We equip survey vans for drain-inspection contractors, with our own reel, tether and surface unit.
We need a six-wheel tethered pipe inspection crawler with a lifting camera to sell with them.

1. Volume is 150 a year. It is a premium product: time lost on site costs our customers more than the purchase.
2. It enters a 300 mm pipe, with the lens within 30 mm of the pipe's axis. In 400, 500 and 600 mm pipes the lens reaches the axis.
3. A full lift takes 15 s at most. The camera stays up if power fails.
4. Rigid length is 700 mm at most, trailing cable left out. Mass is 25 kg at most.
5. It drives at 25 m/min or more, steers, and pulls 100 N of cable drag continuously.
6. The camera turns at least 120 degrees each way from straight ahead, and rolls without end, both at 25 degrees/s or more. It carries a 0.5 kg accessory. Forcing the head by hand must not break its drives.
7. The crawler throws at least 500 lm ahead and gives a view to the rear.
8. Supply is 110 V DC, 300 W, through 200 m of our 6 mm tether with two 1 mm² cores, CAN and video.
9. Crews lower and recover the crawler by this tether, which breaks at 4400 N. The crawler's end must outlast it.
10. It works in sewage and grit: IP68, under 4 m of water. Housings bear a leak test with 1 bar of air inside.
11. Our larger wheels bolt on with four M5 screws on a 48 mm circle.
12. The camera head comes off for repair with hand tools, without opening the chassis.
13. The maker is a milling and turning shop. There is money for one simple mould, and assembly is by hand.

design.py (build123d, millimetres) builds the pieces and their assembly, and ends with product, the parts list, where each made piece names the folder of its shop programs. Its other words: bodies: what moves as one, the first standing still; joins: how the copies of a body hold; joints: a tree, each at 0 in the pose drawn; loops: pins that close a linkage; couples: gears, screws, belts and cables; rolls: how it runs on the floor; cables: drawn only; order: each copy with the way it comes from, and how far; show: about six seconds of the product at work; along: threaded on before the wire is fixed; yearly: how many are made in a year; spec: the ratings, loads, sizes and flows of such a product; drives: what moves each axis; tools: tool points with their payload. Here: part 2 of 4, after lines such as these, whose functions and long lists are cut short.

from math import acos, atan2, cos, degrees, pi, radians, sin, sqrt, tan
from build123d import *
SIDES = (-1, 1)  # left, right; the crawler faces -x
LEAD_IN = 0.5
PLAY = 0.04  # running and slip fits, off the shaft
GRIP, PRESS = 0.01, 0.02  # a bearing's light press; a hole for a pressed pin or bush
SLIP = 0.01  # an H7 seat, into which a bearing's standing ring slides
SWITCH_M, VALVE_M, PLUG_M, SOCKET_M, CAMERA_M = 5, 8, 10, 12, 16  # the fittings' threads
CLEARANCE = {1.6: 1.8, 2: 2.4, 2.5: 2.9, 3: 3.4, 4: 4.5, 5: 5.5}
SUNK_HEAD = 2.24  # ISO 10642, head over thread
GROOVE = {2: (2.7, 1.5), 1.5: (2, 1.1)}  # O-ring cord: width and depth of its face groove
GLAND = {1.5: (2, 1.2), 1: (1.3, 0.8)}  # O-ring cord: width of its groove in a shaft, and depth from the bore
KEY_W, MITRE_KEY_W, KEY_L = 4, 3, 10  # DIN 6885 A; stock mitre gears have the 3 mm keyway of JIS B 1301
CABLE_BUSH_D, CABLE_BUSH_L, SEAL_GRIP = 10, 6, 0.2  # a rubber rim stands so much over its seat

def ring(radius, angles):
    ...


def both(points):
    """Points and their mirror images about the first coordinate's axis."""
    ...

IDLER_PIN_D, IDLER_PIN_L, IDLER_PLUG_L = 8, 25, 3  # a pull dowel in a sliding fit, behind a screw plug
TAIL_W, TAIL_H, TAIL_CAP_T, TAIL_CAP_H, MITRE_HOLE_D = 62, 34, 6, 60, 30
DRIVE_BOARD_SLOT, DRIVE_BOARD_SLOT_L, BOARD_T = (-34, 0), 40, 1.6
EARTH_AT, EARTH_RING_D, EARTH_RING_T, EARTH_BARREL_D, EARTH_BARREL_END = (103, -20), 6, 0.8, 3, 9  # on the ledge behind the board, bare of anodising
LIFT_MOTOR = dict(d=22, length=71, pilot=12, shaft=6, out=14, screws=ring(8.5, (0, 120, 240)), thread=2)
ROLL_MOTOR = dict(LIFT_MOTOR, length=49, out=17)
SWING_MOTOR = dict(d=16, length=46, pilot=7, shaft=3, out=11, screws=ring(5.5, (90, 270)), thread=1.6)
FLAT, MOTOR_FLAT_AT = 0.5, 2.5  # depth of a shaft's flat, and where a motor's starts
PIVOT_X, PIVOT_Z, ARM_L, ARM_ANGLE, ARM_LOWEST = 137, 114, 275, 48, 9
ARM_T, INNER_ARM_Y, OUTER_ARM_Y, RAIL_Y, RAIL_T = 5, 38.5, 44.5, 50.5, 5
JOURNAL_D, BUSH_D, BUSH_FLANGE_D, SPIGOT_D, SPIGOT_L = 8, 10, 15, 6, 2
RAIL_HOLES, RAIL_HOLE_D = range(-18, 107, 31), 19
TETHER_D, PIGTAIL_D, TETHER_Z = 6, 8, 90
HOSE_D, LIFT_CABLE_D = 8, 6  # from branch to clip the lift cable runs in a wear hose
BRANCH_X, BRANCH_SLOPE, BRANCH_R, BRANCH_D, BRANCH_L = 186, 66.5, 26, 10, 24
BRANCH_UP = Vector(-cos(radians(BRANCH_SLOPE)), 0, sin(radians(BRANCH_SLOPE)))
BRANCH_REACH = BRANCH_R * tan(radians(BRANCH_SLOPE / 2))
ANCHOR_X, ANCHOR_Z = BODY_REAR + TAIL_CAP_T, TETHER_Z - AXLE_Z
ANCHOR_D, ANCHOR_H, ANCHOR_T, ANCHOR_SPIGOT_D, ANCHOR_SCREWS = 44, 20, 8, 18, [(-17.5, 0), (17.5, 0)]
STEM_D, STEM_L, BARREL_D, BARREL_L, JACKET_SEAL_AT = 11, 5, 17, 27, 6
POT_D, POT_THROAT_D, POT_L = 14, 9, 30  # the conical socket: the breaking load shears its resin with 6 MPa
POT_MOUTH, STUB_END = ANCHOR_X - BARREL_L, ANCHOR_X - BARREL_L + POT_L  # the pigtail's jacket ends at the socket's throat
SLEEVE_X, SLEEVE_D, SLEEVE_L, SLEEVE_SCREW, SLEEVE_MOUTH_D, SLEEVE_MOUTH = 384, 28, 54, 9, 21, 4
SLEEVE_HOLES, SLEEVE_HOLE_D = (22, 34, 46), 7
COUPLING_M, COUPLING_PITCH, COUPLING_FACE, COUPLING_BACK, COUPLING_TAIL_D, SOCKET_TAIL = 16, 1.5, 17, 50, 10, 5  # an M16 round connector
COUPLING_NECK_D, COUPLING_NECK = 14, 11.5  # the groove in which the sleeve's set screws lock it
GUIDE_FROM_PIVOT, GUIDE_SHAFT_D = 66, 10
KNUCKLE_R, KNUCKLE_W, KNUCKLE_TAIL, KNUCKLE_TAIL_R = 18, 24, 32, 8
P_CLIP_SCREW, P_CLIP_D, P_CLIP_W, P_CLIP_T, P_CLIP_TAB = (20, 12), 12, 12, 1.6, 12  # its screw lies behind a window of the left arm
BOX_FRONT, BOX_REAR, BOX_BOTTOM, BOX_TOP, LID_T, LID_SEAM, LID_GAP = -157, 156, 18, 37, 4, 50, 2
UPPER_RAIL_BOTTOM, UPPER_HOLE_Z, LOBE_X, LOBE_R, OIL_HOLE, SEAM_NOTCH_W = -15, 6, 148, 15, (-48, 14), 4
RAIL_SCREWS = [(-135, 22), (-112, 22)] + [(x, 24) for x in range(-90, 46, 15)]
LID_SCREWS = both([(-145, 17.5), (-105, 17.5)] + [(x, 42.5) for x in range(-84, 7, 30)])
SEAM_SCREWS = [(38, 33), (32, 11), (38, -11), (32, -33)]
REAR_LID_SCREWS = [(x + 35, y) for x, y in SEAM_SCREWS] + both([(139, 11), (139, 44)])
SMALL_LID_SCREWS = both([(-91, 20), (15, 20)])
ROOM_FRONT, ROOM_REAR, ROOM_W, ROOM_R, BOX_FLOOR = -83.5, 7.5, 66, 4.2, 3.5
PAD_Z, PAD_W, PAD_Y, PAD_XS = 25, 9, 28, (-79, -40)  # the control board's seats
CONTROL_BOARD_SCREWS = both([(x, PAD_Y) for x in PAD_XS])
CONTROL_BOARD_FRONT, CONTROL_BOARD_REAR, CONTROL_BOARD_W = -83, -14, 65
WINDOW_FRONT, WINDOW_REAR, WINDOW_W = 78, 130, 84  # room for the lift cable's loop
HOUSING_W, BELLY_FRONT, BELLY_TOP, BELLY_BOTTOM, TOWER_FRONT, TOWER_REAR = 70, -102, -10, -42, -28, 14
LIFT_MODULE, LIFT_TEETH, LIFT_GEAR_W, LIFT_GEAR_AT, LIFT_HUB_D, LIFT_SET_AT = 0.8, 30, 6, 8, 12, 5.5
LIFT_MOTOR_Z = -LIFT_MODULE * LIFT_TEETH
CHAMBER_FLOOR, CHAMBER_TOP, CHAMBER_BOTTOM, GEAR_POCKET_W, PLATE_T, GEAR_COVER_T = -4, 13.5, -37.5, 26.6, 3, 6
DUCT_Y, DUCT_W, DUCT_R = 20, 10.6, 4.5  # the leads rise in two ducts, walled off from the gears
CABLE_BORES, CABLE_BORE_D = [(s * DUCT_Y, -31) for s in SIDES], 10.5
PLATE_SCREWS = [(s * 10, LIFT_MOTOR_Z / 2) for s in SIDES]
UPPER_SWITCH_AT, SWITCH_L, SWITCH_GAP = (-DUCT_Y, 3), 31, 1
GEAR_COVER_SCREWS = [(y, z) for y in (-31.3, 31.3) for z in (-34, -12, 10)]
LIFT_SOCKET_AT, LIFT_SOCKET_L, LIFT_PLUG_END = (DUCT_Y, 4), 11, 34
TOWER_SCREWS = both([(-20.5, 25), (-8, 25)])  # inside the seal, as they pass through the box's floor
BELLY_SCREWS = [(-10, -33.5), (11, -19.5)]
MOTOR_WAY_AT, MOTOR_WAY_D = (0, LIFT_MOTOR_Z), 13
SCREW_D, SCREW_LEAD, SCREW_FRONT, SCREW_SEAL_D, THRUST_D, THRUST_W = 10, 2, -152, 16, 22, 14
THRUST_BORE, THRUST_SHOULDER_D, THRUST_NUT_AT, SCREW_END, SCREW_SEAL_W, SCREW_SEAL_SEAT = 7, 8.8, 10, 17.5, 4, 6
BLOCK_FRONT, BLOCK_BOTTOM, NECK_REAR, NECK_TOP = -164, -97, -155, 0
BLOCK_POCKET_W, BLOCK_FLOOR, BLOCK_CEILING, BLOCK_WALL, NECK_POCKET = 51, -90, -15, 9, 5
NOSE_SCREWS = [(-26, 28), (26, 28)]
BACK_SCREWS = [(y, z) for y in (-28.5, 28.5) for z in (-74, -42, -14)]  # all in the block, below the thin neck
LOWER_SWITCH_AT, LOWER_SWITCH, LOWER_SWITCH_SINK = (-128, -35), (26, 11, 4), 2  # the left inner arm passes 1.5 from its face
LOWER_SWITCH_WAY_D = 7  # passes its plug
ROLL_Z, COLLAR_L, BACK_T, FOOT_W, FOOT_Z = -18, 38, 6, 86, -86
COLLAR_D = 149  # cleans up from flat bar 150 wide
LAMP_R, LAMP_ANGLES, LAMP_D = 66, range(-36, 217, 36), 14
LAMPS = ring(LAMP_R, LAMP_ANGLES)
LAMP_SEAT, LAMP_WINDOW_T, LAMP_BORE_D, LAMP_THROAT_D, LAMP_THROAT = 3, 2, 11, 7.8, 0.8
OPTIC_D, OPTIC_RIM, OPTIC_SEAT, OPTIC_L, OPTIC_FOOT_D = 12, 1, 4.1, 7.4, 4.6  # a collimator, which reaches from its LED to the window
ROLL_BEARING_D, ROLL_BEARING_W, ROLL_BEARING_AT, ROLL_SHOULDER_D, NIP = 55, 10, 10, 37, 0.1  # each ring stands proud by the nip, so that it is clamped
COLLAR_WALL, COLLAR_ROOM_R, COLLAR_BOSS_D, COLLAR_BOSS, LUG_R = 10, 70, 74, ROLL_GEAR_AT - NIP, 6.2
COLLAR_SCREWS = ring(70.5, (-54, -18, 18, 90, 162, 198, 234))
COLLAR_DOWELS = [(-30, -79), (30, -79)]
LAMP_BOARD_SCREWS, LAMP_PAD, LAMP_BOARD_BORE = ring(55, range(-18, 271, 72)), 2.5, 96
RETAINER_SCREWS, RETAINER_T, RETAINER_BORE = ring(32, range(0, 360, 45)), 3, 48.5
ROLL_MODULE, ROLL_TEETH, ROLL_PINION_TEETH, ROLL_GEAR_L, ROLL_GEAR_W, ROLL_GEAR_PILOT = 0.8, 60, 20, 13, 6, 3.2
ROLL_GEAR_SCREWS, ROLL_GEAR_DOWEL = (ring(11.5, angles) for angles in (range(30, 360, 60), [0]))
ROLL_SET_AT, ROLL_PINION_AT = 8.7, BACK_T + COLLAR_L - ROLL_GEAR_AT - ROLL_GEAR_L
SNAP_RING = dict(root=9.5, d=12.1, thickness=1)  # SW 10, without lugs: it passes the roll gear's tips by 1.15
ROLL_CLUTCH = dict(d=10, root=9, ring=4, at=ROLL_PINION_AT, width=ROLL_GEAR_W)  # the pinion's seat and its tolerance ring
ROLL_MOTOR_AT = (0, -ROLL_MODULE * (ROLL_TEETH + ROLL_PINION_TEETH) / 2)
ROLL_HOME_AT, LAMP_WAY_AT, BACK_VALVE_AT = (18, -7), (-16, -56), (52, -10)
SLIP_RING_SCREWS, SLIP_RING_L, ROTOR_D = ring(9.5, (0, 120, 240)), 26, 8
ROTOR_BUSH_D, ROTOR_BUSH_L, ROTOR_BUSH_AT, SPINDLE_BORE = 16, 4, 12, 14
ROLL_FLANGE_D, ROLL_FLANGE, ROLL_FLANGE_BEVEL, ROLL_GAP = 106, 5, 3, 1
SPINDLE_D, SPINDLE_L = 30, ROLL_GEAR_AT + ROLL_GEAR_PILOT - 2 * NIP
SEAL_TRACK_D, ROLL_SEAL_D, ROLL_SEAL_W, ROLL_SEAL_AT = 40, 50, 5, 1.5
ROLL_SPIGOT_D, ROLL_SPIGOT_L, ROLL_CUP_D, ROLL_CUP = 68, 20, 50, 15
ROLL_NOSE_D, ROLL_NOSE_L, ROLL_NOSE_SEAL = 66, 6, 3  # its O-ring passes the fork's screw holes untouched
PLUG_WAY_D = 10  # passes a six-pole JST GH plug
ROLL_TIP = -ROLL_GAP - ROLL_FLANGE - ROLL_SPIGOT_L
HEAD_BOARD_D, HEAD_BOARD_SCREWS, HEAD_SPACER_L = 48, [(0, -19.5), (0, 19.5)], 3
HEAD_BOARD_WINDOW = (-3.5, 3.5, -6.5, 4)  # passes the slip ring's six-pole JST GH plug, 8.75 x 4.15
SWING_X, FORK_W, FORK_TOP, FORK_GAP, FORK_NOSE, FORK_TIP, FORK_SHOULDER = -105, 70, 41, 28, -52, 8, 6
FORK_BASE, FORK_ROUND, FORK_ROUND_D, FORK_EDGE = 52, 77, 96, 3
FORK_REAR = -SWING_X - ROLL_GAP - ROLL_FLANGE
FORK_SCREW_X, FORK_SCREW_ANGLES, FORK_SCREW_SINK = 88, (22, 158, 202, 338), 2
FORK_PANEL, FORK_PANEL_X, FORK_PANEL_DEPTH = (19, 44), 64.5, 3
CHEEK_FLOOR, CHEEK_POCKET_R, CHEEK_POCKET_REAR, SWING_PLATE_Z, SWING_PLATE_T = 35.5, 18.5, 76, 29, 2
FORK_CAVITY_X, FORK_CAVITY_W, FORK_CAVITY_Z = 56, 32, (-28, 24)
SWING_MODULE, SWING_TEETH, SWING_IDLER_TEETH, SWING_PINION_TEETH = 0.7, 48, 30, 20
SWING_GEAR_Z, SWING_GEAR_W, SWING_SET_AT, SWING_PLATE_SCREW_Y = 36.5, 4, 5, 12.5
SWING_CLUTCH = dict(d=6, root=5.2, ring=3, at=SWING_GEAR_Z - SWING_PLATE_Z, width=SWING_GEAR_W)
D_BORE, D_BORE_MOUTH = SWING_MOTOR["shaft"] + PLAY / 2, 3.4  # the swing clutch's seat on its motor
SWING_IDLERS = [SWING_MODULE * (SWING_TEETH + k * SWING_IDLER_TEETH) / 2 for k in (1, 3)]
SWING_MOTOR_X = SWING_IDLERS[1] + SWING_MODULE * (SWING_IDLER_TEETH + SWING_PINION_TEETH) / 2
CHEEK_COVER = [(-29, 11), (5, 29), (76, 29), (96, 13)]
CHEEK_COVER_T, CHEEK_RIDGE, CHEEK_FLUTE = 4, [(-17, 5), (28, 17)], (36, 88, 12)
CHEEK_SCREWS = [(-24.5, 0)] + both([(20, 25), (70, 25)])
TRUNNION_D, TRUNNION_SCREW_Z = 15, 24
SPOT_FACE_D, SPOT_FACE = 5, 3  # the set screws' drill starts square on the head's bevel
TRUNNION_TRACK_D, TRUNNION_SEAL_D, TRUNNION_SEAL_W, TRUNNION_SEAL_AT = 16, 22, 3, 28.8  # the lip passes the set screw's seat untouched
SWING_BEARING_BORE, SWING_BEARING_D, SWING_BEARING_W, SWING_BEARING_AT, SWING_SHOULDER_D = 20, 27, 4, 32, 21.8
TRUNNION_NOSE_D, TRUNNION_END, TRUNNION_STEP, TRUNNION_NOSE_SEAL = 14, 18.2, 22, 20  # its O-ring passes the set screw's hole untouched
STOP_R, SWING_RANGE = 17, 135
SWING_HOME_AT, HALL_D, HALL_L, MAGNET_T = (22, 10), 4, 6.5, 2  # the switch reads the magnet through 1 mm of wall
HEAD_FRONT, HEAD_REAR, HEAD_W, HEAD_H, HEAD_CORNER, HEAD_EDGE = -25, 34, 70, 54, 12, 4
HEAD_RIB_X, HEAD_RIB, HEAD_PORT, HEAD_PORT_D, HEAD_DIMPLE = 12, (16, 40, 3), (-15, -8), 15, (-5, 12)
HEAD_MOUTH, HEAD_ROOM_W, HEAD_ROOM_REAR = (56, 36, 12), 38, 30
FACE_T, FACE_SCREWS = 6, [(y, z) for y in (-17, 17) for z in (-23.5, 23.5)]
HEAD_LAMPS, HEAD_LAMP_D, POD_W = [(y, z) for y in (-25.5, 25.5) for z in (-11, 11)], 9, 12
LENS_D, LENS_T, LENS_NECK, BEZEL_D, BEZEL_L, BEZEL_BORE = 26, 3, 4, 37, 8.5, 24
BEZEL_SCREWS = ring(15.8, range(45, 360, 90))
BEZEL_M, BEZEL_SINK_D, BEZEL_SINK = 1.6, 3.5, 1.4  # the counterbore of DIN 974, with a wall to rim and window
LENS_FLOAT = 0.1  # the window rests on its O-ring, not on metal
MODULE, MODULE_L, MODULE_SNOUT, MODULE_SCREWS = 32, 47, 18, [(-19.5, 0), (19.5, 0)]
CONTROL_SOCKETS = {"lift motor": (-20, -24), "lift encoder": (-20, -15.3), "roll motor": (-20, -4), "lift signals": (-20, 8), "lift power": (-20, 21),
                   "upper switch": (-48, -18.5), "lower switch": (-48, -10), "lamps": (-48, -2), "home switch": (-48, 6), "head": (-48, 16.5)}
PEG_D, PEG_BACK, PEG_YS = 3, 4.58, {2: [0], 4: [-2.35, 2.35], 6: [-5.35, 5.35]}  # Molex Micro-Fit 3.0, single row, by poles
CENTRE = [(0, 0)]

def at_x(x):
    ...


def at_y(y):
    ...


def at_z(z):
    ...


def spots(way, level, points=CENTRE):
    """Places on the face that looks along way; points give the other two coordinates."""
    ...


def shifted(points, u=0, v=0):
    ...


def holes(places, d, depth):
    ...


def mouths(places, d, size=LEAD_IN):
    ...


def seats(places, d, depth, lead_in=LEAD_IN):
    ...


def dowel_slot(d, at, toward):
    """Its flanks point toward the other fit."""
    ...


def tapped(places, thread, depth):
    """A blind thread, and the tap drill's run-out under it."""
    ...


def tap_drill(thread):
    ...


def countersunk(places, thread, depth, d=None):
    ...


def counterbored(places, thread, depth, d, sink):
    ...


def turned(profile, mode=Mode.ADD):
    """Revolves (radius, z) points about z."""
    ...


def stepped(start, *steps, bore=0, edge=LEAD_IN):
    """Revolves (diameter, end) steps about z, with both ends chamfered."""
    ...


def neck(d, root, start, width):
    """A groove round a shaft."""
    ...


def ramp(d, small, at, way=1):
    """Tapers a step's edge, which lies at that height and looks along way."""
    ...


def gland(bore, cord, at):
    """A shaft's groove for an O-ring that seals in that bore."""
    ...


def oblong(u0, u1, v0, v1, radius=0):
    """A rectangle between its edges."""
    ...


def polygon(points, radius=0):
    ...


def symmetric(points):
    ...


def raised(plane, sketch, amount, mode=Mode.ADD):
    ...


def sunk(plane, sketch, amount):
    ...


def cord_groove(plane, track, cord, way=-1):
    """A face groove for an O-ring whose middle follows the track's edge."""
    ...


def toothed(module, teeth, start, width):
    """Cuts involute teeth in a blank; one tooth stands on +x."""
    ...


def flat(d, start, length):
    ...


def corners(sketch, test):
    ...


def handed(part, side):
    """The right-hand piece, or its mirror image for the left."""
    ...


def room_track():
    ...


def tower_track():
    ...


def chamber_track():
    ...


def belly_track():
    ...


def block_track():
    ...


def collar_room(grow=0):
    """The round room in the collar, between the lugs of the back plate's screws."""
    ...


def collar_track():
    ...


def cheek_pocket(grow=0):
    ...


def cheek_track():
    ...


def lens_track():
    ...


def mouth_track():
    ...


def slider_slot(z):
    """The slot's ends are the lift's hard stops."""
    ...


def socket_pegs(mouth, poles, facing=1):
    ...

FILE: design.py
def make_upper_rail(side):
    with BuildPart() as part:
        with BuildSketch(at_y(0)):
            add(oblong(BOX_FRONT, LOBE_X, UPPER_RAIL_BOTTOM, BOX_TOP + LID_T))
            add(oblong(LOBE_X, BOX_REAR, 0, BOX_TOP + LID_T))
            with Locations((LOBE_X, UPPER_RAIL_BOTTOM + LOBE_R)):
                Circle(LOBE_R)
            add(slider_slot(0), mode=Mode.SUBTRACT)
            with Locations((LID_SEAM, BOX_TOP + LID_T)):  # drains the seam between the lids
                RectangleRounded(SEAM_NOTCH_W, 2 * LID_T, 1, mode=Mode.SUBTRACT)
            with Locations(*[(x, UPPER_HOLE_Z) for x in RAIL_HOLES]):
                Circle(RAIL_HOLE_D / 2, mode=Mode.SUBTRACT)
        extrude(amount=RAIL_T, dir=(0, 1, 0))
        holes(spots("+Y", RAIL_T, [OIL_HOLE]), 6, RAIL_T)
        countersunk(spots("+Y", RAIL_T, RAIL_SCREWS), 3, RAIL_T)
        countersunk(spots("+Y", RAIL_T, [(PIVOT_X, 0)]), 4, RAIL_T, SPIGOT_D)
        handed(part, side)
    return part.part


# Tether

def pot(mode=Mode.ADD):
    turned([(0, -BARREL_L), (POT_D / 2, -BARREL_L), (POT_THROAT_D / 2, POT_L - BARREL_L), (0, POT_L - BARREL_L)], mode)


def make_anchor_resin():
    """Cast round the pigtail's splayed aramid; fibres and leads are left out of it"""
    with BuildPart() as part:
        pot()
    return part.part


def make_tether_anchor():
    """z runs rearward from the tail cap, x points up. The pull wedges the resin cone in the barrel; an O-ring on the jacket seals apart from it."""
    width, depth = GLAND[1.5]
    with BuildPart() as part:
        stepped(-BARREL_L, (BARREL_D, -TAIL_CAP_T), (ANCHOR_SPIGOT_D - PLAY, 0), (ANCHOR_D, ANCHOR_T), (STEM_D, ANCHOR_T + STEM_L), bore=PIGTAIL_D)
        ramp(ANCHOR_SPIGOT_D - PLAY, BARREL_D, -TAIL_CAP_T, -1)
        gland(ANCHOR_SPIGOT_D, 1.5, -TAIL_CAP_T / 2)
        pot(Mode.SUBTRACT)
        holes(spots("+Z", JACKET_SEAL_AT + width / 2), PIGTAIL_D + 2 * depth, width)
        mouths(spots("+Z", ANCHOR_T + STEM_L), PIGTAIL_D)
        for s in SIDES:
            sunk(at_x(s * ANCHOR_H / 2), oblong(-ANCHOR_D, ANCHOR_D, 0, ANCHOR_T), s * ANCHOR_D)
        holes(spots("+Z", ANCHOR_T, [(z, y) for y, z in ANCHOR_SCREWS]), CLEARANCE[5], ANCHOR_T)
    return part.part


def make_sleeve():
    """The coupling's nut: it draws the tether's plug onto the pigtail's socket, and silt is flushed out by its holes."""
    with BuildPart() as part:
        stepped(0, (SLEEVE_D, SLEEVE_L), bore=COUPLING_TAIL_D + 0.2, edge=1)
        holes(spots("-Z", 0), SLEEVE_MOUTH_D, SLEEVE_MOUTH)
        holes(spots("-Z", 0), COUPLING_M, COUPLING_FACE + 2)
        holes(spots("-Z", 0), COUPLING_M - COUPLING_PITCH, COUPLING_BACK)
        mouths(spots("+Z", SLEEVE_L), COUPLING_TAIL_D + 0.2)
        holes([Rot(0, 0, a) * p for a in (45, 135) for p in spots("+X", SLEEVE_D / 2, [(0, z) for z in SLEEVE_HOLES])], SLEEVE_HOLE_D, SLEEVE_D)
        holes(spots("+Y", SLEEVE_D / 2, [(0, SLEEVE_SCREW)]), 4, SLEEVE_D)
    return part.part


def make_knuckle():
    """z runs up the lift cable, x rearward."""
    with BuildPart() as part:
        with BuildSketch(at_y(KNUCKLE_W / 2)):
            with BuildLine():
                CenterArc((0, 0), KNUCKLE_R, 90, 205)
                Polyline(*ring(KNUCKLE_R, [295]), (KNUCKLE_TAIL, -5), (KNUCKLE_TAIL, KNUCKLE_R), (0, KNUCKLE_R))
            make_face()
        extrude(amount=KNUCKLE_W, dir=(0, -1, 0))
        fillet(part.edges().filter_by(Axis.Y).group_by(Axis.X)[-1], KNUCKLE_TAIL_R)
        seats(spots("+Y", KNUCKLE_W / 2), GUIDE_SHAFT_D, KNUCKLE_W)
        holes(spots("-X", -KNUCKLE_R), 5, KNUCKLE_R)
        tapped(spots("-Y", -KNUCKLE_W / 2, [P_CLIP_SCREW]), 4, 7.5)
    return part.part


# Upper box and lift drive

def ducts(start, end):
    """The lead ducts' section; its first coordinate runs from start to end, its second is y."""
    with BuildSketch() as section:
        with Locations(*both([((start + end) / 2, DUCT_Y)])):
            RectangleRounded(end - start, DUCT_W, DUCT_R)
    return section.sketch


def gear_pocket(grow=0):
    with BuildSketch() as pocket:
        with Locations((0, LIFT_MOTOR_Z / 2)):
            SlotCenterToCenter(-LIFT_MOTOR_Z, GEAR_POCKET_W + 2 * grow, rotation=90)
    return pocket.sketch


def make_upper_box():
    floor, wall, pad = BOX_BOTTOM + BOX_FLOOR, ROOM_W / 2, PAD_Y - PAD_W / 2
    first, start, end = PAD_XS[0] + PAD_W / 2, PAD_XS[1] - PAD_W / 2, PAD_XS[1] + PAD_W / 2
    with BuildPart() as part:
        raised(at_z(BOX_BOTTOM), oblong(BOX_FRONT, BOX_REAR, -RAIL_Y, RAIL_Y), BOX_TOP - BOX_BOTTOM)
        sunk(at_z(PAD_Z), oblong(ROOM_FRONT, ROOM_REAR, -wall, wall, ROOM_R), BOX_TOP)
        sunk(at_z(floor), polygon(symmetric([(ROOM_FRONT, pad), (first, pad), (first, wall), (start, wall), (start, pad), (end, pad), (end, wall), (ROOM_REAR, wall)]), ROOM_R), BOX_TOP)
        sunk(at_z(BOX_BOTTOM), oblong(WINDOW_FRONT, WINDOW_REAR, -WINDOW_W / 2, WINDOW_W / 2, 8.5), BOX_TOP)
        sunk(at_z(BOX_BOTTOM), ducts(CHAMBER_FLOOR, ROOM_REAR), BOX_FLOOR)
        cord_groove(at_z(BOX_TOP), room_track(), 2)
        countersunk(spots("+Z", floor, TOWER_SCREWS), 4, BOX_FLOOR)
        tapped(spots("+Z", BOX_TOP, LID_SCREWS), 4, 7.5)
        tapped(spots("+Z", BOX_TOP, SEAM_SCREWS + REAR_LID_SCREWS + SMALL_LID_SCREWS), 3, 7)
        tapped(spots("+Z", PAD_Z, CONTROL_BOARD_SCREWS), 3, 4.2)
        tapped(spots("+Y", RAIL_Y, RAIL_SCREWS) + spots("-Y", -RAIL_Y, RAIL_SCREWS), 3, 6)
        tapped(spots("-X", BOX_FRONT, NOSE_SCREWS), 4, 10.5)
    return part.part


def make_front_lid():
    with BuildPart() as part:
        raised(at_z(0), oblong(BOX_FRONT, LID_SEAM - LID_GAP / 2, -RAIL_Y + 0.3, RAIL_Y - 0.3, 1), LID_T)
        countersunk(spots("+Z", LID_T, LID_SCREWS), 4, LID_T)
        countersunk(spots("+Z", LID_T, SEAM_SCREWS + SMALL_LID_SCREWS), 3, LID_T)
    return part.part


def make_rear_lid():
    with BuildPart() as part:
        raised(at_z(0), oblong(LID_SEAM + LID_GAP / 2, BOX_REAR, -RAIL_Y + 0.3, RAIL_Y - 0.3, 1), LID_T)
        countersunk(spots("+Z", LID_T, REAR_LID_SCREWS), 3, LID_T)
    return part.part


def make_control_board():
    with BuildPart() as part:
        raised(at_z(0), oblong(CONTROL_BOARD_FRONT, CONTROL_BOARD_REAR, -CONTROL_BOARD_W / 2, CONTROL_BOARD_W / 2, 4), BOARD_T)
        holes(spots("+Z", BOARD_T, CONTROL_BOARD_SCREWS), 3.2, BOARD_T)
        holes(socket_pegs(CONTROL_SOCKETS["lift power"], 2), PEG_D, BOARD_T)
    return part.part


def make_lift_housing():
    motor, chamber = [(0, LIFT_MOTOR_Z)], TOWER_REAR - CHAMBER_FLOOR
    with BuildPart() as part:
        with BuildSketch(at_y(HOUSING_W / 2)):
            add(oblong(BELLY_FRONT, TOWER_REAR, BELLY_BOTTOM, BELLY_TOP))
            add(oblong(TOWER_FRONT, TOWER_REAR, BELLY_BOTTOM, BOX_BOTTOM))
        extrude(amount=HOUSING_W)
        sunk(at_x(CHAMBER_FLOOR), gear_pocket(), chamber)
        sunk(Plane((CHAMBER_FLOOR, 0, 0), (0, 0, 1), (1, 0, 0)), ducts(CHAMBER_BOTTOM, CHAMBER_TOP), chamber)
        sunk(at_z(CHAMBER_TOP - DUCT_R), ducts(CHAMBER_FLOOR, ROOM_REAR), BOX_BOTTOM)
        holes(spots("+Z", BOX_BOTTOM, [(CHAMBER_FLOOR + LIFT_SET_AT, 0)]), 4, BOX_BOTTOM)  # the way for the lift gear's set screw
        seats(spots("+X", CHAMBER_FLOOR), THRUST_D + SLIP, THRUST_W, 0.3)
        seats(spots("+X", CHAMBER_FLOOR - THRUST_W), SCREW_SEAL_D, SCREW_SEAL_SEAT)
        seats(spots("-X", TOWER_FRONT), SCREW_D + 0.6, 10)
        holes(spots("+X", CHAMBER_FLOOR, motor), LIFT_MOTOR["d"] + 0.5, LIFT_MOTOR["length"] + 4)
        holes(spots("-X", BELLY_FRONT, [MOTOR_WAY_AT]), MOTOR_WAY_D, 30)
        holes(spots("+X", CHAMBER_FLOOR, CABLE_BORES), CABLE_BORE_D, CHAMBER_FLOOR - BELLY_FRONT)
        holes(spots("+X", CHAMBER_FLOOR, [UPPER_SWITCH_AT]), 5.2, 14)
        holes(spots("-X", TOWER_FRONT, [UPPER_SWITCH_AT]), SWITCH_M, 10)
        cord_groove(at_x(TOWER_REAR), chamber_track(), 1.5)
        cord_groove(at_z(BOX_BOTTOM), tower_track(), 1.5)
        cord_groove(at_x(BELLY_FRONT), belly_track(), 1.5, 1)
        tapped(spots("+X", CHAMBER_FLOOR, PLATE_SCREWS), 3, 6)
        tapped(spots("+X", TOWER_REAR, GEAR_COVER_SCREWS), 3, 7)
        tapped(spots("+Z", BOX_BOTTOM, TOWER_SCREWS), 4, 8)
        tapped(spots("-X", BELLY_FRONT, BELLY_SCREWS), 3, 8)
    return part.part


def lift_motor_screws():
    return [Location(Plane((CHAMBER_FLOOR, 0, LIFT_MOTOR_Z), (0, 0, 1), (1, 0, 0))) * p for p in spots("+Z", PLATE_T, LIFT_MOTOR["screws"])]


def make_lift_motor_plate():
    """Carries the lift motor and keeps the lead screw's bearings in their seat."""
    with BuildPart() as part:
        raised(at_x(CHAMBER_FLOOR), gear_pocket(-0.15), PLATE_T)
        holes(spots("+X", CHAMBER_FLOOR + PLATE_T), THRUST_D - 4, PLATE_T)
        holes(spots("+X", CHAMBER_FLOOR + PLATE_T, [(0, LIFT_MOTOR_Z)]), LIFT_MOTOR["pilot"], PLATE_T)
        holes(spots("+X", CHAMBER_FLOOR + PLATE_T, PLATE_SCREWS), CLEARANCE[3], PLATE_T)
        holes(lift_motor_screws(), CLEARANCE[2], PLATE_T)
    return part.part


def make_gear_cover():
    with BuildPart() as part:
        raised(at_x(0), oblong(-HOUSING_W / 2 - 0.5, HOUSING_W / 2 + 0.5, BELLY_BOTTOM, BOX_BOTTOM - 0.3, 2), GEAR_COVER_T)
        countersunk(spots("+X", GEAR_COVER_T, GEAR_COVER_SCREWS), 3, GEAR_COVER_T)
        holes(spots("+X", GEAR_COVER_T, [LIFT_SOCKET_AT]), SOCKET_M, GEAR_COVER_T)
    return part.part


def hub_gear(module, teeth, bore, hub, start, screw_at, teeth_at, width, screw, nose=0):
    """A small gear whose hub has a set screw on +x."""
    with BuildPart() as part:
        stepped(teeth_at, (module * (teeth + 2), teeth_at + width), edge=0.3)
        toothed(module, teeth, teeth_at, width)
        stepped(start, *([(nose, start + 1)] if nose else []), (hub, teeth_at), edge=0)
        seats(spots("-Z", start), bore + PLAY / 2, teeth_at + width - start, 0.3)
        holes(spots("+X", hub / 2, [(0, screw_at)]), screw, hub / 2)
    return part.part


def make_lift_gear():
    back = LIFT_GEAR_AT + LIFT_GEAR_W
    with BuildPart() as part:
        add(hub_gear(LIFT_MODULE, LIFT_TEETH, 6, LIFT_HUB_D, 0, LIFT_SET_AT, LIFT_GEAR_AT, LIFT_GEAR_W, 3, nose=11))
        holes(spots("+Z", back), 15, back - THRUST_NUT_AT)  # takes the nut and its socket wrench
    return part.part


def make_lift_pinion():
    return hub_gear(LIFT_MODULE, LIFT_TEETH, LIFT_MOTOR["shaft"], LIFT_HUB_D, PLATE_T, LIFT_SET_AT, LIFT_GEAR_AT, LIFT_GEAR_W, 3)


def make_roll_housing():
    length, half = BELLY_FRONT - BLOCK_FRONT, BLOCK_POCKET_W / 2
    wall = BELLY_FRONT - BLOCK_WALL
    with BuildPart() as part:
        with BuildSketch(at_y(HOUSING_W / 2)):
            add(oblong(BLOCK_FRONT, BELLY_FRONT, BLOCK_BOTTOM, BELLY_TOP))
            add(oblong(BLOCK_FRONT, NECK_REAR, BLOCK_BOTTOM, BOX_BOTTOM - 0.5))
            add(oblong(BLOCK_FRONT, BOX_FRONT, BLOCK_BOTTOM, BOX_TOP + LID_T))
        extrude(amount=HOUSING_W)
        sunk(at_x(BLOCK_FRONT), oblong(-half, half, BLOCK_FLOOR, BLOCK_CEILING, 8.5), length - BLOCK_WALL)
        sunk(at_x(BLOCK_FRONT), oblong(-half, half, BLOCK_FLOOR, NECK_TOP, 8.5), NECK_POCKET)
        cord_groove(at_x(BLOCK_FRONT), block_track(), 1.5, 1)
        holes(spots("-X", wall, CABLE_BORES), CABLE_BORE_D, BLOCK_WALL)
        holes(spots("-X", wall, [MOTOR_WAY_AT]), MOTOR_WAY_D, BLOCK_WALL)
        holes(spots("-X", wall, BELLY_SCREWS), CLEARANCE[3], BLOCK_WALL)
        countersunk(spots("-X", BLOCK_FRONT, NOSE_SCREWS), 4, BOX_FRONT - BLOCK_FRONT)
        tapped(spots("-X", BLOCK_FRONT, BACK_SCREWS), 3, 7)
        with BuildSketch(at_y(-HOUSING_W / 2)):
            with Locations(LOWER_SWITCH_AT):
                RectangleRounded(LOWER_SWITCH[0] + 0.2, LOWER_SWITCH[1] + 0.2, 2)
        extrude(amount=-LOWER_SWITCH_SINK, mode=Mode.SUBTRACT)
        holes(spots("-Y", -HOUSING_W / 2, [LOWER_SWITCH_AT]), LOWER_SWITCH_WAY_D, HOUSING_W / 2 - half)
    return part.part


# Collar and roll joint

def collar_outline():
    with BuildSketch() as outline:
        Circle(COLLAR_D / 2)
        add(oblong(-FOOT_W / 2, FOOT_W / 2, FOOT_Z, 0))
        fillet(corners(outline, lambda y, z: FOOT_Z + 1 < z < -1), 8.5)
        fillet(corners(outline, lambda y, z: z < FOOT_Z + 1), 1)
    return outline.sketch


def make_collar():
    with BuildPart() as part:
        raised(at_x(0), collar_outline(), COLLAR_L)
        chamfer(part.edges().group_by(Axis.X)[0], LEAD_IN)
        sunk(at_x(COLLAR_WALL), collar_room(), COLLAR_L)
        with BuildSketch(at_x(COLLAR_WALL)):
            Circle(COLLAR_BOSS_D / 2)
        extrude(amount=COLLAR_BOSS - COLLAR_WALL)
        with BuildSketch(at_x(COLLAR_WALL)):
            with Locations(*LAMP_BOARD_SCREWS):
                Circle(3.5)
        extrude(amount=LAMP_PAD)
        cord_groove(at_x(COLLAR_L), collar_track(), 1.5)
        seats(spots("+X", COLLAR_BOSS), ROLL_BEARING_D + SLIP, COLLAR_BOSS - ROLL_BEARING_AT)
        seats(spots("+X", ROLL_BEARING_AT), ROLL_SEAL_D, ROLL_BEARING_AT - ROLL_SEAL_AT, 0.3)
        seats(spots("-X", 0), SEAL_TRACK_D + 1, 2)
        holes(spots("-X", 0, LAMPS), LAMP_D, LAMP_SEAT)
        holes(spots("-X", 0, LAMPS), OPTIC_D, OPTIC_SEAT)
        holes(spots("-X", 0, LAMPS), LAMP_BORE_D, COLLAR_WALL - LAMP_THROAT)
        holes(spots("-X", 0, LAMPS), LAMP_THROAT_D, COLLAR_WALL)
        tapped(spots("+X", COLLAR_BOSS, RETAINER_SCREWS), 3, 8)
        tapped(spots("+X", COLLAR_WALL + LAMP_PAD, LAMP_BOARD_SCREWS), 3, 5.5)
        tapped(spots("+X", COLLAR_L, COLLAR_SCREWS), 3, 7)
        seats(spots("+X", COLLAR_L, COLLAR_DOWELS), 4 - PRESS, 5.6, 0.3)
    return part.part


def roll_motor_screws():
    return [Location(Plane((BACK_T, *ROLL_MOTOR_AT), (0, 0, -1), (-1, 0, 0))) * p for p in spots("+Z", BACK_T, ROLL_MOTOR["screws"])]


def make_collar_back():
    with BuildPart() as part:
        raised(at_x(0), collar_outline(), BACK_T)
        countersunk(spots("+X", BACK_T, COLLAR_SCREWS), 3, BACK_T)
        countersunk(spots("-X", 0, shifted(BACK_SCREWS, 0, -ROLL_Z)), 3, BACK_T)
        holes(spots("-X", 0, COLLAR_DOWELS), 4 + PRESS, BACK_T)
        holes(spots("-X", 0), 13, BACK_T)
        holes(spots("-X", 0, SLIP_RING_SCREWS), 2, BACK_T)
        holes(spots("-X", 0, [ROLL_MOTOR_AT]), ROLL_MOTOR["pilot"], BACK_T)
        holes(roll_motor_screws(), CLEARANCE[2], BACK_T)
        holes(spots("-X", 0, [LAMP_WAY_AT]), CABLE_BUSH_D, BACK_T)
        holes(spots("-X", 0, [ROLL_HOME_AT]), SWITCH_M, BACK_T)
        holes(spots("-X", 0, [BACK_VALVE_AT]), VALVE_M, BACK_T)
    return part.part


def lamp_board_outline():
    with BuildSketch() as outline:
        add(collar_room(-0.5))
        Circle(LAMP_BOARD_BORE / 2, mode=Mode.SUBTRACT)
    return outline.sketch


def make_lamp_board():
    with BuildPart() as part:
        raised(at_z(0), lamp_board_outline(), BOARD_T)
        holes(spots("+Z", BOARD_T, LAMP_BOARD_SCREWS), 3.2, BOARD_T)
    return part.part


def make_retainer():
    with BuildPart() as part:
        stepped(0, (COLLAR_BOSS_D, RETAINER_T), bore=RETAINER_BORE, edge=0)
        countersunk(spots("+Z", RETAINER_T, RETAINER_SCREWS), 3, RETAINER_T)
    return part.part

def make_roll_hub():
    """z runs rearward from the collar's face, x points up."""
    tip, floor, flange = ROLL_TIP, ROLL_TIP + ROLL_CUP, ROLL_TIP + ROLL_SPIGOT_L
    with BuildPart() as part:
        stepped(tip, (ROLL_NOSE_D - 0.1, tip + ROLL_NOSE_L + 0.2), (ROLL_SPIGOT_D - 0.1, flange), (ROLL_FLANGE_D, -ROLL_GAP),
                (SEAL_TRACK_D, ROLL_BEARING_AT), (SPINDLE_D - SLIP, SPINDLE_L), bore=SPINDLE_BORE)
        chamfer(part.edges().filter_by(GeomType.CIRCLE).group_by(SortBy.RADIUS)[-1].sort_by(Axis.Z)[0], ROLL_FLANGE_BEVEL)
        gland(ROLL_NOSE_D, 1.5, tip + ROLL_NOSE_SEAL)
        ramp(SEAL_TRACK_D, ROLL_SHOULDER_D, ROLL_BEARING_AT)
        seats(spots("-Z", tip), ROLL_CUP_D, ROLL_CUP)
        seats(spots("-Z", floor), ROTOR_BUSH_D + 2, ROTOR_BUSH_AT - 1 - floor)
        seats(spots("-Z", ROTOR_BUSH_AT - 1), ROTOR_BUSH_D, ROTOR_BUSH_L + 1)
        mouths(spots("+Z", SPINDLE_L), SPINDLE_BORE)
        tapped(spots("+Z", SPINDLE_L, ROLL_GEAR_SCREWS), 3, 7)
        seats(spots("+Z", SPINDLE_L, ROLL_GEAR_DOWEL), 3 - PRESS, 5.6, 0.3)
        tapped(spots("-Z", floor, [(z, y) for y, z in HEAD_BOARD_SCREWS]), 3, 6.5)
        tapped([Rot(0, 0, a + 90) * spots("+X", ROLL_SPIGOT_D / 2, [(0, FORK_SCREW_X + SWING_X)])[0] for a in FORK_SCREW_ANGLES], 3, 5)
    return part.part


def make_roll_gear():
    """Screwed and dowelled to the spindle's end, it clamps the bearing's inner ring."""
    teeth_at = ROLL_GEAR_L - ROLL_GEAR_W
    with BuildPart() as part:
        stepped(teeth_at, (ROLL_MODULE * (ROLL_TEETH + 2), ROLL_GEAR_L), edge=0.3)
        toothed(ROLL_MODULE, ROLL_TEETH, teeth_at, ROLL_GEAR_W)
        stepped(0, (ROLL_SHOULDER_D, teeth_at), edge=0)
        seats(spots("-Z", 0), SPINDLE_D + SLIP, ROLL_GEAR_PILOT, 0.3)
        seats(spots("+Z", ROLL_GEAR_L), SPINDLE_BORE + 1, ROLL_GEAR_L)
        holes(spots("+Z", ROLL_GEAR_L, ROLL_GEAR_SCREWS), CLEARANCE[3], ROLL_GEAR_L)
        sunk(at_z(0), dowel_slot(3, *ROLL_GEAR_DOWEL, *CENTRE), ROLL_GEAR_L)
        holes(spots("+Z", ROLL_GEAR_L, [(ROLL_HOME_AT[1], -ROLL_HOME_AT[0])]), 5, 3)  # the home mark
    return part.part


def clutch_pinion(module, teeth, d, at, width, **_):
    """A pinion that is driven by a tolerance ring alone, and slips on it before the gearhead is harmed."""
    with BuildPart() as part:
        stepped(at, (module * (teeth + 2), at + width), edge=0.3)
        toothed(module, teeth, at, width)
        seats(spots("-Z", at), d + PLAY / 2, width, 0.3)
    return part.part


def clutch_hub(collar, start, end, screw, screw_at, d, root, ring, at, width):
    """The pinion's seat with the ring's groove, behind a collar that has a set screw on +x."""
    stepped(start, (collar, at), (d - PLAY / 2, end), edge=0.2)
    neck(d, root, at + (width - ring) / 2, ring)
    holes(spots("+X", collar / 2, [(0, screw_at)]), screw, collar / 2)


def make_roll_pinion():
    return clutch_pinion(ROLL_MODULE, ROLL_PINION_TEETH, **ROLL_CLUTCH)


def make_roll_clutch_hub():
    """The floor of its vented bore seats on the motor shaft's end."""
    start, clip = BACK_T + 0.4, ROLL_PINION_AT + ROLL_GEAR_W
    end = clip + 2.2
    with BuildPart() as part:
        clutch_hub(LIFT_HUB_D, start, end, 3, ROLL_SET_AT, **ROLL_CLUTCH)
        neck(ROLL_CLUTCH["d"], SNAP_RING["root"], clip + 0.1, SNAP_RING["thickness"] + 0.1)
        seats(spots("-Z", start), ROLL_MOTOR["shaft"] + PLAY / 2, ROLL_MOTOR["out"] - start, 0.3)
        holes(spots("+Z", end), 2, end - start)
    return part.part


def make_head_board():
    with BuildPart() as part:
        stepped(0, (HEAD_BOARD_D, BOARD_T), edge=0)
        sunk(at_z(0), oblong(*HEAD_BOARD_WINDOW, 1), BOARD_T)
        holes(spots("+Z", BOARD_T, HEAD_BOARD_SCREWS), 3.2, BOARD_T)
    return part.part


# Camera

def fork_screws(radius):
    return [Rot(a, 0, 0) * spots("+Y", radius, [(FORK_SCREW_X, 0)])[0] for a in FORK_SCREW_ANGLES]


def make_fork():
    half, plate = FORK_W / 2, (SWING_MOTOR_X - 9.2, SWING_MOTOR_X + 9.2, -16.7, 16.7)
    with BuildPart() as part:
        with BuildSketch(at_z(-FORK_TOP)) as plan:
            add(polygon(symmetric([(FORK_NOSE, FORK_TIP), (FORK_SHOULDER, half), (FORK_ROUND, half)])))
            fillet(corners(plan, lambda x, y: x < FORK_NOSE + 1), 4)
        extrude(amount=2 * FORK_TOP, dir=(0, 0, 1))
        chamfer([e for e in part.edges().filter_by(Axis.X) if abs(e.center().Y) > half - 1], FORK_EDGE)
        with BuildSketch(at_x(FORK_ROUND)):
            Circle(FORK_ROUND_D / 2)
            Rectangle(FORK_ROUND_D, 2 * FORK_TOP, mode=Mode.INTERSECT)
        extrude(amount=FORK_REAR - FORK_ROUND)
        sunk(at_y(half), oblong(2 * FORK_NOSE, FORK_BASE, -FORK_GAP, FORK_GAP, 6.5), FORK_W)
        seats(spots("+X", FORK_REAR), ROLL_SPIGOT_D, ROLL_SPIGOT_L - ROLL_NOSE_L, 1)
        seats(spots("+X", FORK_REAR - ROLL_SPIGOT_L + ROLL_NOSE_L), ROLL_NOSE_D, ROLL_NOSE_L + 1, 0.7)
        sunk(at_x(FORK_CAVITY_X), oblong(-FORK_CAVITY_W / 2, FORK_CAVITY_W / 2, *FORK_CAVITY_Z, 6.5), FORK_REAR)
        for s, way in zip(SIDES, ("-Z", "+Z")):
            with BuildSketch(at_y(s * half)):
                with Locations((FORK_PANEL_X, 0)):
                    RectangleRounded(*FORK_PANEL, 4.5)
            extrude(amount=s * FORK_PANEL_DEPTH, mode=Mode.SUBTRACT)
            sunk(at_z(s * CHEEK_FLOOR), cheek_pocket(), s * FORK_TOP)
            cord_groove(at_z(s * FORK_TOP), cheek_track(), 1.5, -s)
            seats(spots(way, s * CHEEK_FLOOR), SWING_BEARING_D + SLIP, CHEEK_FLOOR - SWING_BEARING_AT, 0.3)
            seats(spots(way, s * SWING_BEARING_AT), TRUNNION_SEAL_D, SWING_BEARING_AT - TRUNNION_SEAL_AT)
            holes(spots(way, s * TRUNNION_SEAL_AT), TRUNNION_TRACK_D + 0.4, TRUNNION_SEAL_AT - FORK_GAP)  # keeps stones off the lip
            tapped(spots(way, s * FORK_TOP, CHEEK_SCREWS), 2.5, 5)
        sunk(at_z(SWING_PLATE_Z), oblong(*plate, 8), CHEEK_FLOOR - SWING_PLATE_Z)
        holes(spots("+Z", SWING_PLATE_Z, [(SWING_MOTOR_X, 0)]), SWING_MOTOR["d"] + 0.5, 6)
        holes(spots("+Z", SWING_PLATE_Z, both([(SWING_MOTOR_X, SWING_PLATE_SCREW_Y)])), 2.5, 7)
        seats(spots("+Z", CHEEK_FLOOR, [(x, 0) for x in SWING_IDLERS]), 4 - PRESS, 5.6, 0.3)
        holes(spots("-Z", -CHEEK_FLOOR, [(SWING_MOTOR_X, 0)]), PLUG_WAY_D, 8)
        holes(spots("-Z", -CHEEK_FLOOR, [SWING_HOME_AT]), HALL_D + 0.1, HALL_L)
        seats(spots("-Z", -CHEEK_FLOOR, [(STOP_R, 0)]), 3 - PRESS, CHEEK_FLOOR - FORK_GAP, 0.3)
        seats(fork_screws(FORK_ROUND_D / 2), CLEARANCE[3], FORK_ROUND_D / 2 - ROLL_SPIGOT_D / 2 + 1, (SUNK_HEAD * 3 - CLEARANCE[3]) / 2 + FORK_SCREW_SINK)
    return part.part


def make_cheek_cover():
    start, end, width = CHEEK_FLUTE
    with BuildPart() as part:
        raised(at_z(0), polygon(symmetric(CHEEK_COVER), 10), CHEEK_COVER_T)
        chamfer(part.edges().group_by(Axis.Z)[-1], LEAD_IN)
        raised(at_z(CHEEK_COVER_T), polygon(symmetric(CHEEK_RIDGE), 3), 1)
        sunk(at_z(CHEEK_COVER_T), oblong(start, end, -width / 2, width / 2, 4.5), -1)
        counterbored(spots("+Z", CHEEK_COVER_T, CHEEK_SCREWS), 2.5, CHEEK_COVER_T, 5, 2)
    return part.part


def make_swing_motor_plate():
    with BuildPart() as part:
        raised(at_z(0), oblong(-9, 9, -16.5, 16.5, 8), SWING_PLATE_T)
        holes(spots("+Z", SWING_PLATE_T), SWING_MOTOR["pilot"], SWING_PLATE_T)
        holes(spots("+Z", SWING_PLATE_T, SWING_MOTOR["screws"]), CLEARANCE[1.6], SWING_PLATE_T)
        holes(spots("+Z", SWING_PLATE_T, both([(0, SWING_PLATE_SCREW_Y)])), CLEARANCE[2.5], SWING_PLATE_T)
    return part.part


def make_swing_pinion():
    return clutch_pinion(SWING_MODULE, SWING_PINION_TEETH, **SWING_CLUTCH)


def d_bore():
    with BuildSketch() as section:
        Circle(D_BORE / 2)
        add(oblong(D_BORE / 2 - FLAT, D_BORE, -D_BORE, D_BORE), mode=Mode.SUBTRACT)
    return section.sketch


def make_swing_clutch_hub():
    """The D-bore takes the torque and seats on the end of the shaft's flat; the set screw only keeps it there. The cheek cover keeps the pinion on."""
    start, end = MOTOR_FLAT_AT - 0.2, SWING_CLUTCH["at"] + SWING_GEAR_W + 0.2
    with BuildPart() as part:
        clutch_hub(7.5, start, end, 2, SWING_SET_AT, **SWING_CLUTCH)
        sunk(at_z(start), d_bore(), end - start)
        mouths(spots("-Z", start), D_BORE - 2 * FLAT, (D_BORE_MOUTH - D_BORE) / 2 + FLAT)
    return part.part


def make_swing_idler():
    with BuildPart() as part:
        stepped(0, (SWING_MODULE * (SWING_IDLER_TEETH + 2), SWING_GEAR_W), edge=0.3)
        toothed(SWING_MODULE, SWING_IDLER_TEETH, 0, SWING_GEAR_W)
        stepped(CHEEK_FLOOR - SWING_GEAR_Z, (8, FORK_TOP - 0.2 - SWING_GEAR_Z), edge=0)
        holes(spots("+Z", SWING_GEAR_W + 1), 4.03, 2 * SWING_GEAR_W)
    return part.part


def trunnion(top, bore=0):
    stepped(TRUNNION_END, (TRUNNION_NOSE_D - PLAY, TRUNNION_STEP + 0.2), (TRUNNION_D - PLAY, HEAD_H / 2), (TRUNNION_TRACK_D, SWING_BEARING_AT),
            (SWING_BEARING_BORE + GRIP, SWING_BEARING_AT + SWING_BEARING_W), (SWING_SHOULDER_D, top), bore=bore, edge=0.3)
    ramp(TRUNNION_TRACK_D, TRUNNION_D - PLAY, HEAD_H / 2, -1)
    ramp(SWING_BEARING_BORE + GRIP, SWING_BEARING_BORE - 0.4, SWING_BEARING_AT, -1)
    gland(TRUNNION_NOSE_D, 1, TRUNNION_NOSE_SEAL)


def make_swing_gear():
    """The upper trunnion, in one with its gear."""
    with BuildPart() as part:
        stepped(SWING_GEAR_Z, (SWING_MODULE * (SWING_TEETH + 2), SWING_GEAR_Z + SWING_GEAR_W), edge=0.3)
        toothed(SWING_MODULE, SWING_TEETH, SWING_GEAR_Z, SWING_GEAR_W)
        trunnion(SWING_GEAR_Z + 1)
        flat(TRUNNION_D, TRUNNION_STEP, 2 * (TRUNNION_SCREW_Z - TRUNNION_STEP))
    return part.part


def make_trunnion():
    with BuildPart() as part:
        trunnion(SWING_GEAR_Z + 1, bore=PLUG_WAY_D)
    return part.part


def head_section():
    with BuildSketch() as section:
        Rectangle(HEAD_W, HEAD_H)
        chamfer(section.vertices(), HEAD_EDGE)
    return section.sketch


def make_camera_body():
    width, height, depth = HEAD_MOUTH
    with BuildPart() as part:
        raised(at_x(HEAD_FRONT), head_section(), HEAD_REAR - HEAD_FRONT)
        with BuildSketch(at_z(-HEAD_H / 2)) as plan:
            add(oblong(HEAD_FRONT, HEAD_REAR, -HEAD_W / 2, HEAD_W / 2))
            fillet(corners(plan, lambda x, y: x > 0), HEAD_CORNER)
        extrude(amount=HEAD_H, mode=Mode.INTERSECT)
        for s, way in zip(SIDES, ("-Y", "+Y")):
            with BuildSketch(at_y(s * HEAD_W / 2)):
                with Locations((HEAD_RIB_X, 0)):
                    RectangleRounded(*HEAD_RIB[:2], 7)
                with Locations(HEAD_PORT):
                    Circle(HEAD_PORT_D / 2)
            extrude(amount=-s * HEAD_RIB[2])
            chamfer(part.edges().group_by(Axis.Y)[-(s > 0)], 1.5)
            holes(spots(way, s * (HEAD_W / 2 + HEAD_RIB[2]), [HEAD_PORT]), 7, 2)
            with BuildSketch(at_y(s * HEAD_W / 2)):
                with Locations(HEAD_DIMPLE):
                    RectangleRounded(15, 13, 3.5)
            extrude(amount=s * 2, mode=Mode.SUBTRACT)
        sunk(at_x(HEAD_FRONT), oblong(-width / 2, width / 2, -height / 2, height / 2, 4.5), depth)
        sunk(at_x(HEAD_FRONT), oblong(-HEAD_ROOM_W / 2, HEAD_ROOM_W / 2, -height / 2, height / 2, 6.5), HEAD_ROOM_REAR - HEAD_FRONT)
        cord_groove(at_x(HEAD_FRONT), mouth_track(), 1.5, 1)
        tapped(spots("-X", HEAD_FRONT, FACE_SCREWS), 2.5, 5.5)
        seats(spots("+Z", HEAD_H / 2) + spots("-Z", -HEAD_H / 2), TRUNNION_D, HEAD_H / 2 - TRUNNION_STEP)
        seats(spots("+Z", TRUNNION_STEP) + spots("-Z", -TRUNNION_STEP), TRUNNION_NOSE_D, TRUNNION_STEP - height / 2, 0.3)
        holes(spots("-Z", -HEAD_H / 2, [SWING_HOME_AT]), HALL_D + 0.1, MAGNET_T)
        set_screws = spots("-Y", -HEAD_W / 2, both([(0, TRUNNION_SCREW_Z)]))
        holes(set_screws, SPOT_FACE_D, SPOT_FACE)
        holes(set_screws, CLEARANCE[3], HEAD_W / 2 - 13)
        holes(set_screws, 3, HEAD_W / 2)
        with BuildSketch(at_z(-HEAD_H / 2)):  # the stop pin's groove
            with BuildLine(mode=Mode.PRIVATE) as track:
                CenterArc((0, 0), STOP_R, -SWING_RANGE - 1, 2 * SWING_RANGE + 2)
            SlotArc(track.wire(), 3.4)
        extrude(amount=2, dir=(0, 0, 1), mode=Mode.SUBTRACT)
    return part.part


def make_face_plate():
    """x from its rear face."""
    with BuildPart() as part:
        raised(at_x(0), head_section(), -FACE_T)
        with BuildSketch(at_x(-FACE_T)):
            Circle(LENS_D / 2)
            with Locations(*[(y, 0) for y, z in HEAD_LAMPS if z > 0]):
                SlotCenterToCenter(2 * HEAD_LAMPS[1][1], POD_W, rotation=90)
        extrude(amount=-LENS_NECK)
        front = -FACE_T - LENS_NECK
        holes(spots("-X", front), MODULE_SNOUT + 0.2, -front)
        cord_groove(at_x(front), lens_track(), 1.5, 1)
        holes(spots("-X", front, HEAD_LAMPS), HEAD_LAMP_D + 0.1, 8)
        holes(spots("-X", front, HEAD_LAMPS), 3, -front)
        counterbored(spots("-X", -FACE_T, FACE_SCREWS), 2.5, FACE_T, 5, 2.5)
        tapped(spots("-X", -FACE_T, BEZEL_SCREWS), BEZEL_M, 3.6)
        tapped(spots("+X", 0, MODULE_SCREWS), 2, 3.6)
    return part.part


def make_bezel():
    with BuildPart() as part:
        stepped(0, (BEZEL_D, BEZEL_L), bore=BEZEL_BORE)
        seats(spots("-Z", 0), LENS_D + 0.2, LENS_NECK + LENS_FLOAT + LENS_T, 0.3)
        counterbored(spots("+Z", BEZEL_L, BEZEL_SCREWS), BEZEL_M, BEZEL_L, BEZEL_SINK_D, BEZEL_SINK)
    return part.part


# Bought parts

def sleeve(bore, d, length, start=0):
    with BuildPart() as part:
        stepped(start, (d, start + length), bore=bore, edge=0)
    return part.part


def make_sunk_screw(d, length):
    """ISO 10642."""
    head = SUNK_HEAD * d / 2
    with BuildPart() as part:
        turned([(0, 0), (head, 0), (d / 2, d / 2 - head), (d / 2, 0.1 * d - length), (0.4 * d, -length), (0, -length)])
        with BuildSketch():
            RegularPolygon(0.32 * d, 6, major_radius=False)
        extrude(amount=-0.44 * d, mode=Mode.SUBTRACT)
    return part.part


def make_cap_screw(d, length):
    """ISO 4762."""
    with BuildPart() as part:
        stepped(-length, (d, 0), ({1.6: 3, 2: 3.8}.get(d, {2.5: 4.5, 3: 5.5}.get(d, 1.5 * d + 1)), d), edge=0.1 * d)
        with BuildSketch(at_z(d)):
            RegularPolygon(0.4 * d, 6, major_radius=False)
        extrude(amount=-0.55 * d, mode=Mode.SUBTRACT)
    return part.part


def make_button_screw(d, length):
    """ISO 7380."""
    with BuildPart() as part:
        turned([(0, 0.55 * d), (0.42 * d, 0.55 * d), (0.85 * d, 0.22 * d), (0.94 * d, 0.08 * d), (0.94 * d, 0), (d / 2, 0), (d / 2, -length), (0, -length)])
        with BuildSketch(at_z(0.55 * d)):
            RegularPolygon(0.3 * d, 6, major_radius=False)
        extrude(amount=-0.35 * d, mode=Mode.SUBTRACT)
    return part.part


def make_earth_terminal():
    with BuildPart() as part:
        with BuildSketch():
            Circle(EARTH_RING_D / 2)
            Rectangle(EARTH_BARREL_D - 1, EARTH_BARREL_END, align=(Align.CENTER, Align.MIN))
            Circle(1.6, mode=Mode.SUBTRACT)
        extrude(amount=EARTH_RING_T)
        with Locations((0, EARTH_BARREL_END, EARTH_BARREL_D / 2 + 0.1)):
            Cylinder(EARTH_BARREL_D / 2, 5, rotation=(90, 0, 0), align=(Align.CENTER, Align.CENTER, Align.MIN))
    return part.part


def make_idler_plug():
    with BuildPart() as part:
        stepped(-IDLER_PLUG_L, (PLUG_M, 0), edge=0.3)
        with BuildSketch():
            RegularPolygon(2.5, 6, major_radius=False)
        extrude(amount=-2, mode=Mode.SUBTRACT)
    return part.part


def make_set_screw(d, length):
    """ISO 4026."""
    with BuildPart() as part:
        stepped(-length, (d, 0), edge=0.12 * d)
        with BuildSketch():
            RegularPolygon(0.25 * d, 6, major_radius=False)
        extrude(amount=-0.39 * length, mode=Mode.SUBTRACT)
    return part.part


def make_dowel(d, length):
    with BuildPart() as part:
        stepped(0, (d, length), edge=0.1 * d)
    return part.part


def make_hexagon(flats, bore, length):
    with BuildPart() as part:
        with BuildSketch():
            RegularPolygon(flats / 2, 6, major_radius=False)
            Circle(bore / 2, mode=Mode.SUBTRACT)
        extrude(amount=length)
    return part.part


def make_pull_dowel(d, length):
    """DIN 7979, with an M5 thread to draw it by."""
    with BuildPart() as part:
        add(make_dowel(d, length))
        holes(spots("+Z", length), tap_drill(5), 8)
    return part.part


def make_bearing(bore, d, width):
    """Inner and outer ring."""
    race = bore + 0.32 * (d - bore)
    with BuildPart() as inner:
        stepped(0, (race, width), bore=bore, edge=0)
        mouths(spots("-Z", 0) + spots("+Z", width), bore, 0.2)
    with BuildPart() as outer:
        stepped(0, (d, width), bore=race + 0.4, edge=0.2)
    return inner.part, outer.part


def make_lip_seal(bore, d, width):
    """The open side, z = 0, faces the air charge; the outer lip is left off."""
    with BuildPart() as part:
        middle, rim, web = (bore + d) / 4, (d + SEAL_GRIP) / 2, 1.5 if width > 3 else 1
        turned([(rim, 0), (rim, width), (bore / 2 + 0.5, width), (bore / 2 + 0.5, width - web), (bore / 2 - 0.15, web), (bore / 2 + 0.8, 0.5), (middle, 0.5), (middle, width - web), (d / 2 - 1, width - web), (d / 2 - 1, 0)])
    return part.part


def make_o_ring(bore, cord):
    with BuildPart() as part:
        Torus((bore + cord) / 2, cord / 2)
    return part.part


def make_cord_ring(track, cord):
    """An O-ring laid along a groove whose mouth is z = 0."""
    line = track.face().outer_wire().moved(Pos(0, 0, -GROOVE[cord][1] / 2))
    with BuildPart() as part:
        with BuildSketch(Plane(line @ 0, z_dir=line % 0)):
            Circle(cord / 2)
        sweep(path=line)
    return part.part


def make_key(width):
    with BuildPart() as part:
        with BuildSketch(Plane.YZ):
            with Locations((0, KEY_L / 2)):
                SlotOverall(KEY_L, width, rotation=90)
        extrude(amount=width)
    return part.part


def make_lock_nut():
    """ISO 7040 M6."""
    with BuildPart() as part:
        with BuildSketch():
            RegularPolygon(5, 6, major_radius=False)
        extrude(amount=5.2)
        turned([(0, 5.2), (4.7, 5.2), (4, 7), (0, 7)])
        holes(spots("+Z", 7), 6, 7)
    return part.part


def make_rotor_bush():
    """Turns the slip ring's rotor and lets it find its own centre. It goes over the rotor's leads by its slit, which also passes the air charge."""
    with BuildPart() as part:
        stepped(0, (ROTOR_BUSH_D + SEAL_GRIP, ROTOR_BUSH_L), bore=ROTOR_D - SEAL_GRIP, edge=0)
        sunk(at_z(0), oblong(0, ROTOR_BUSH_D, -0.5, 0.5), ROTOR_BUSH_L)
    return part.part


def make_circlip(root, d, thickness):
    with BuildPart() as part:
        stepped(0, (d, thickness), bore=root, edge=0)
        sunk(at_z(0), oblong(-d, 0, -1, 1), thickness)
    return part.part


def make_tolerance_ring(d, root, ring, at, width):
    """A split band; its waves are drawn as a plain wall, a little into hub and pinion"""
    with BuildPart() as part:
        add(sleeve(root - PLAY, d + 1.5 * PLAY, ring, at + (width - ring) / 2))
        sunk(at_z(at), oblong(-d, 0, -0.4, 0.4), width)
    return part.part


def make_p_clip():
    """DIN 3016, lined with rubber; the cable runs along z, and the tab bears on its +y side."""
    with BuildPart() as part:
        with BuildSketch():
            Circle(P_CLIP_D / 2)
            add(oblong(-P_CLIP_TAB - P_CLIP_W / 2, 0, P_CLIP_D / 2 - P_CLIP_T, P_CLIP_D / 2))
            Circle(HOSE_D / 2, mode=Mode.SUBTRACT)
        extrude(amount=P_CLIP_W / 2, both=True)
        holes(spots("+Y", P_CLIP_D / 2, [(-P_CLIP_TAB, 0)]), CLEARANCE[4], P_CLIP_T)
    return part.part


def make_cable_branch():
    """The moulding in which pigtail and lift cable meet, with the stub that reaches to the anchor's socket; the origin is where their axes cross."""
    root, stub, stub_r = ANCHOR_X + ANCHOR_T - BRANCH_X, STUB_END - BRANCH_X, PIGTAIL_D / 2 - PLAY
    with BuildPart() as trunk:
        turned([(0, stub), (stub_r, stub), (stub_r, root + STEM_L), (STEM_D / 2 + PLAY, root + STEM_L), (STEM_D / 2 + PLAY, root), (7, root), (7, root + STEM_L), (BRANCH_D / 2, root + 2 * STEM_L),
                (BRANCH_D / 2, BRANCH_REACH + 1), (PIGTAIL_D / 2 + 0.2, BRANCH_L), (0, BRANCH_L)])
    with BuildPart() as part:
        with BuildLine() as path:
            TangentArc((BRANCH_REACH, 0, 0), BRANCH_UP * BRANCH_REACH, tangent=(-1, 0, 0))
        with BuildSketch(at_x(BRANCH_REACH)):
            Circle(BRANCH_D / 2 - 0.5)
        sweep(path=path.line)
        add(trunk.part, rotation=(0, 90, 0))
    return part.part


def make_tether_socket():
    with BuildPart() as part:
        stepped(-SOCKET_TAIL, (COUPLING_TAIL_D, 1), (COUPLING_M + 2, SLEEVE_MOUTH - 0.5), (COUPLING_NECK_D, COUPLING_NECK), (COUPLING_M, COUPLING_FACE))
        holes(spots("+Z", COUPLING_FACE), 11, 9)
    return part.part
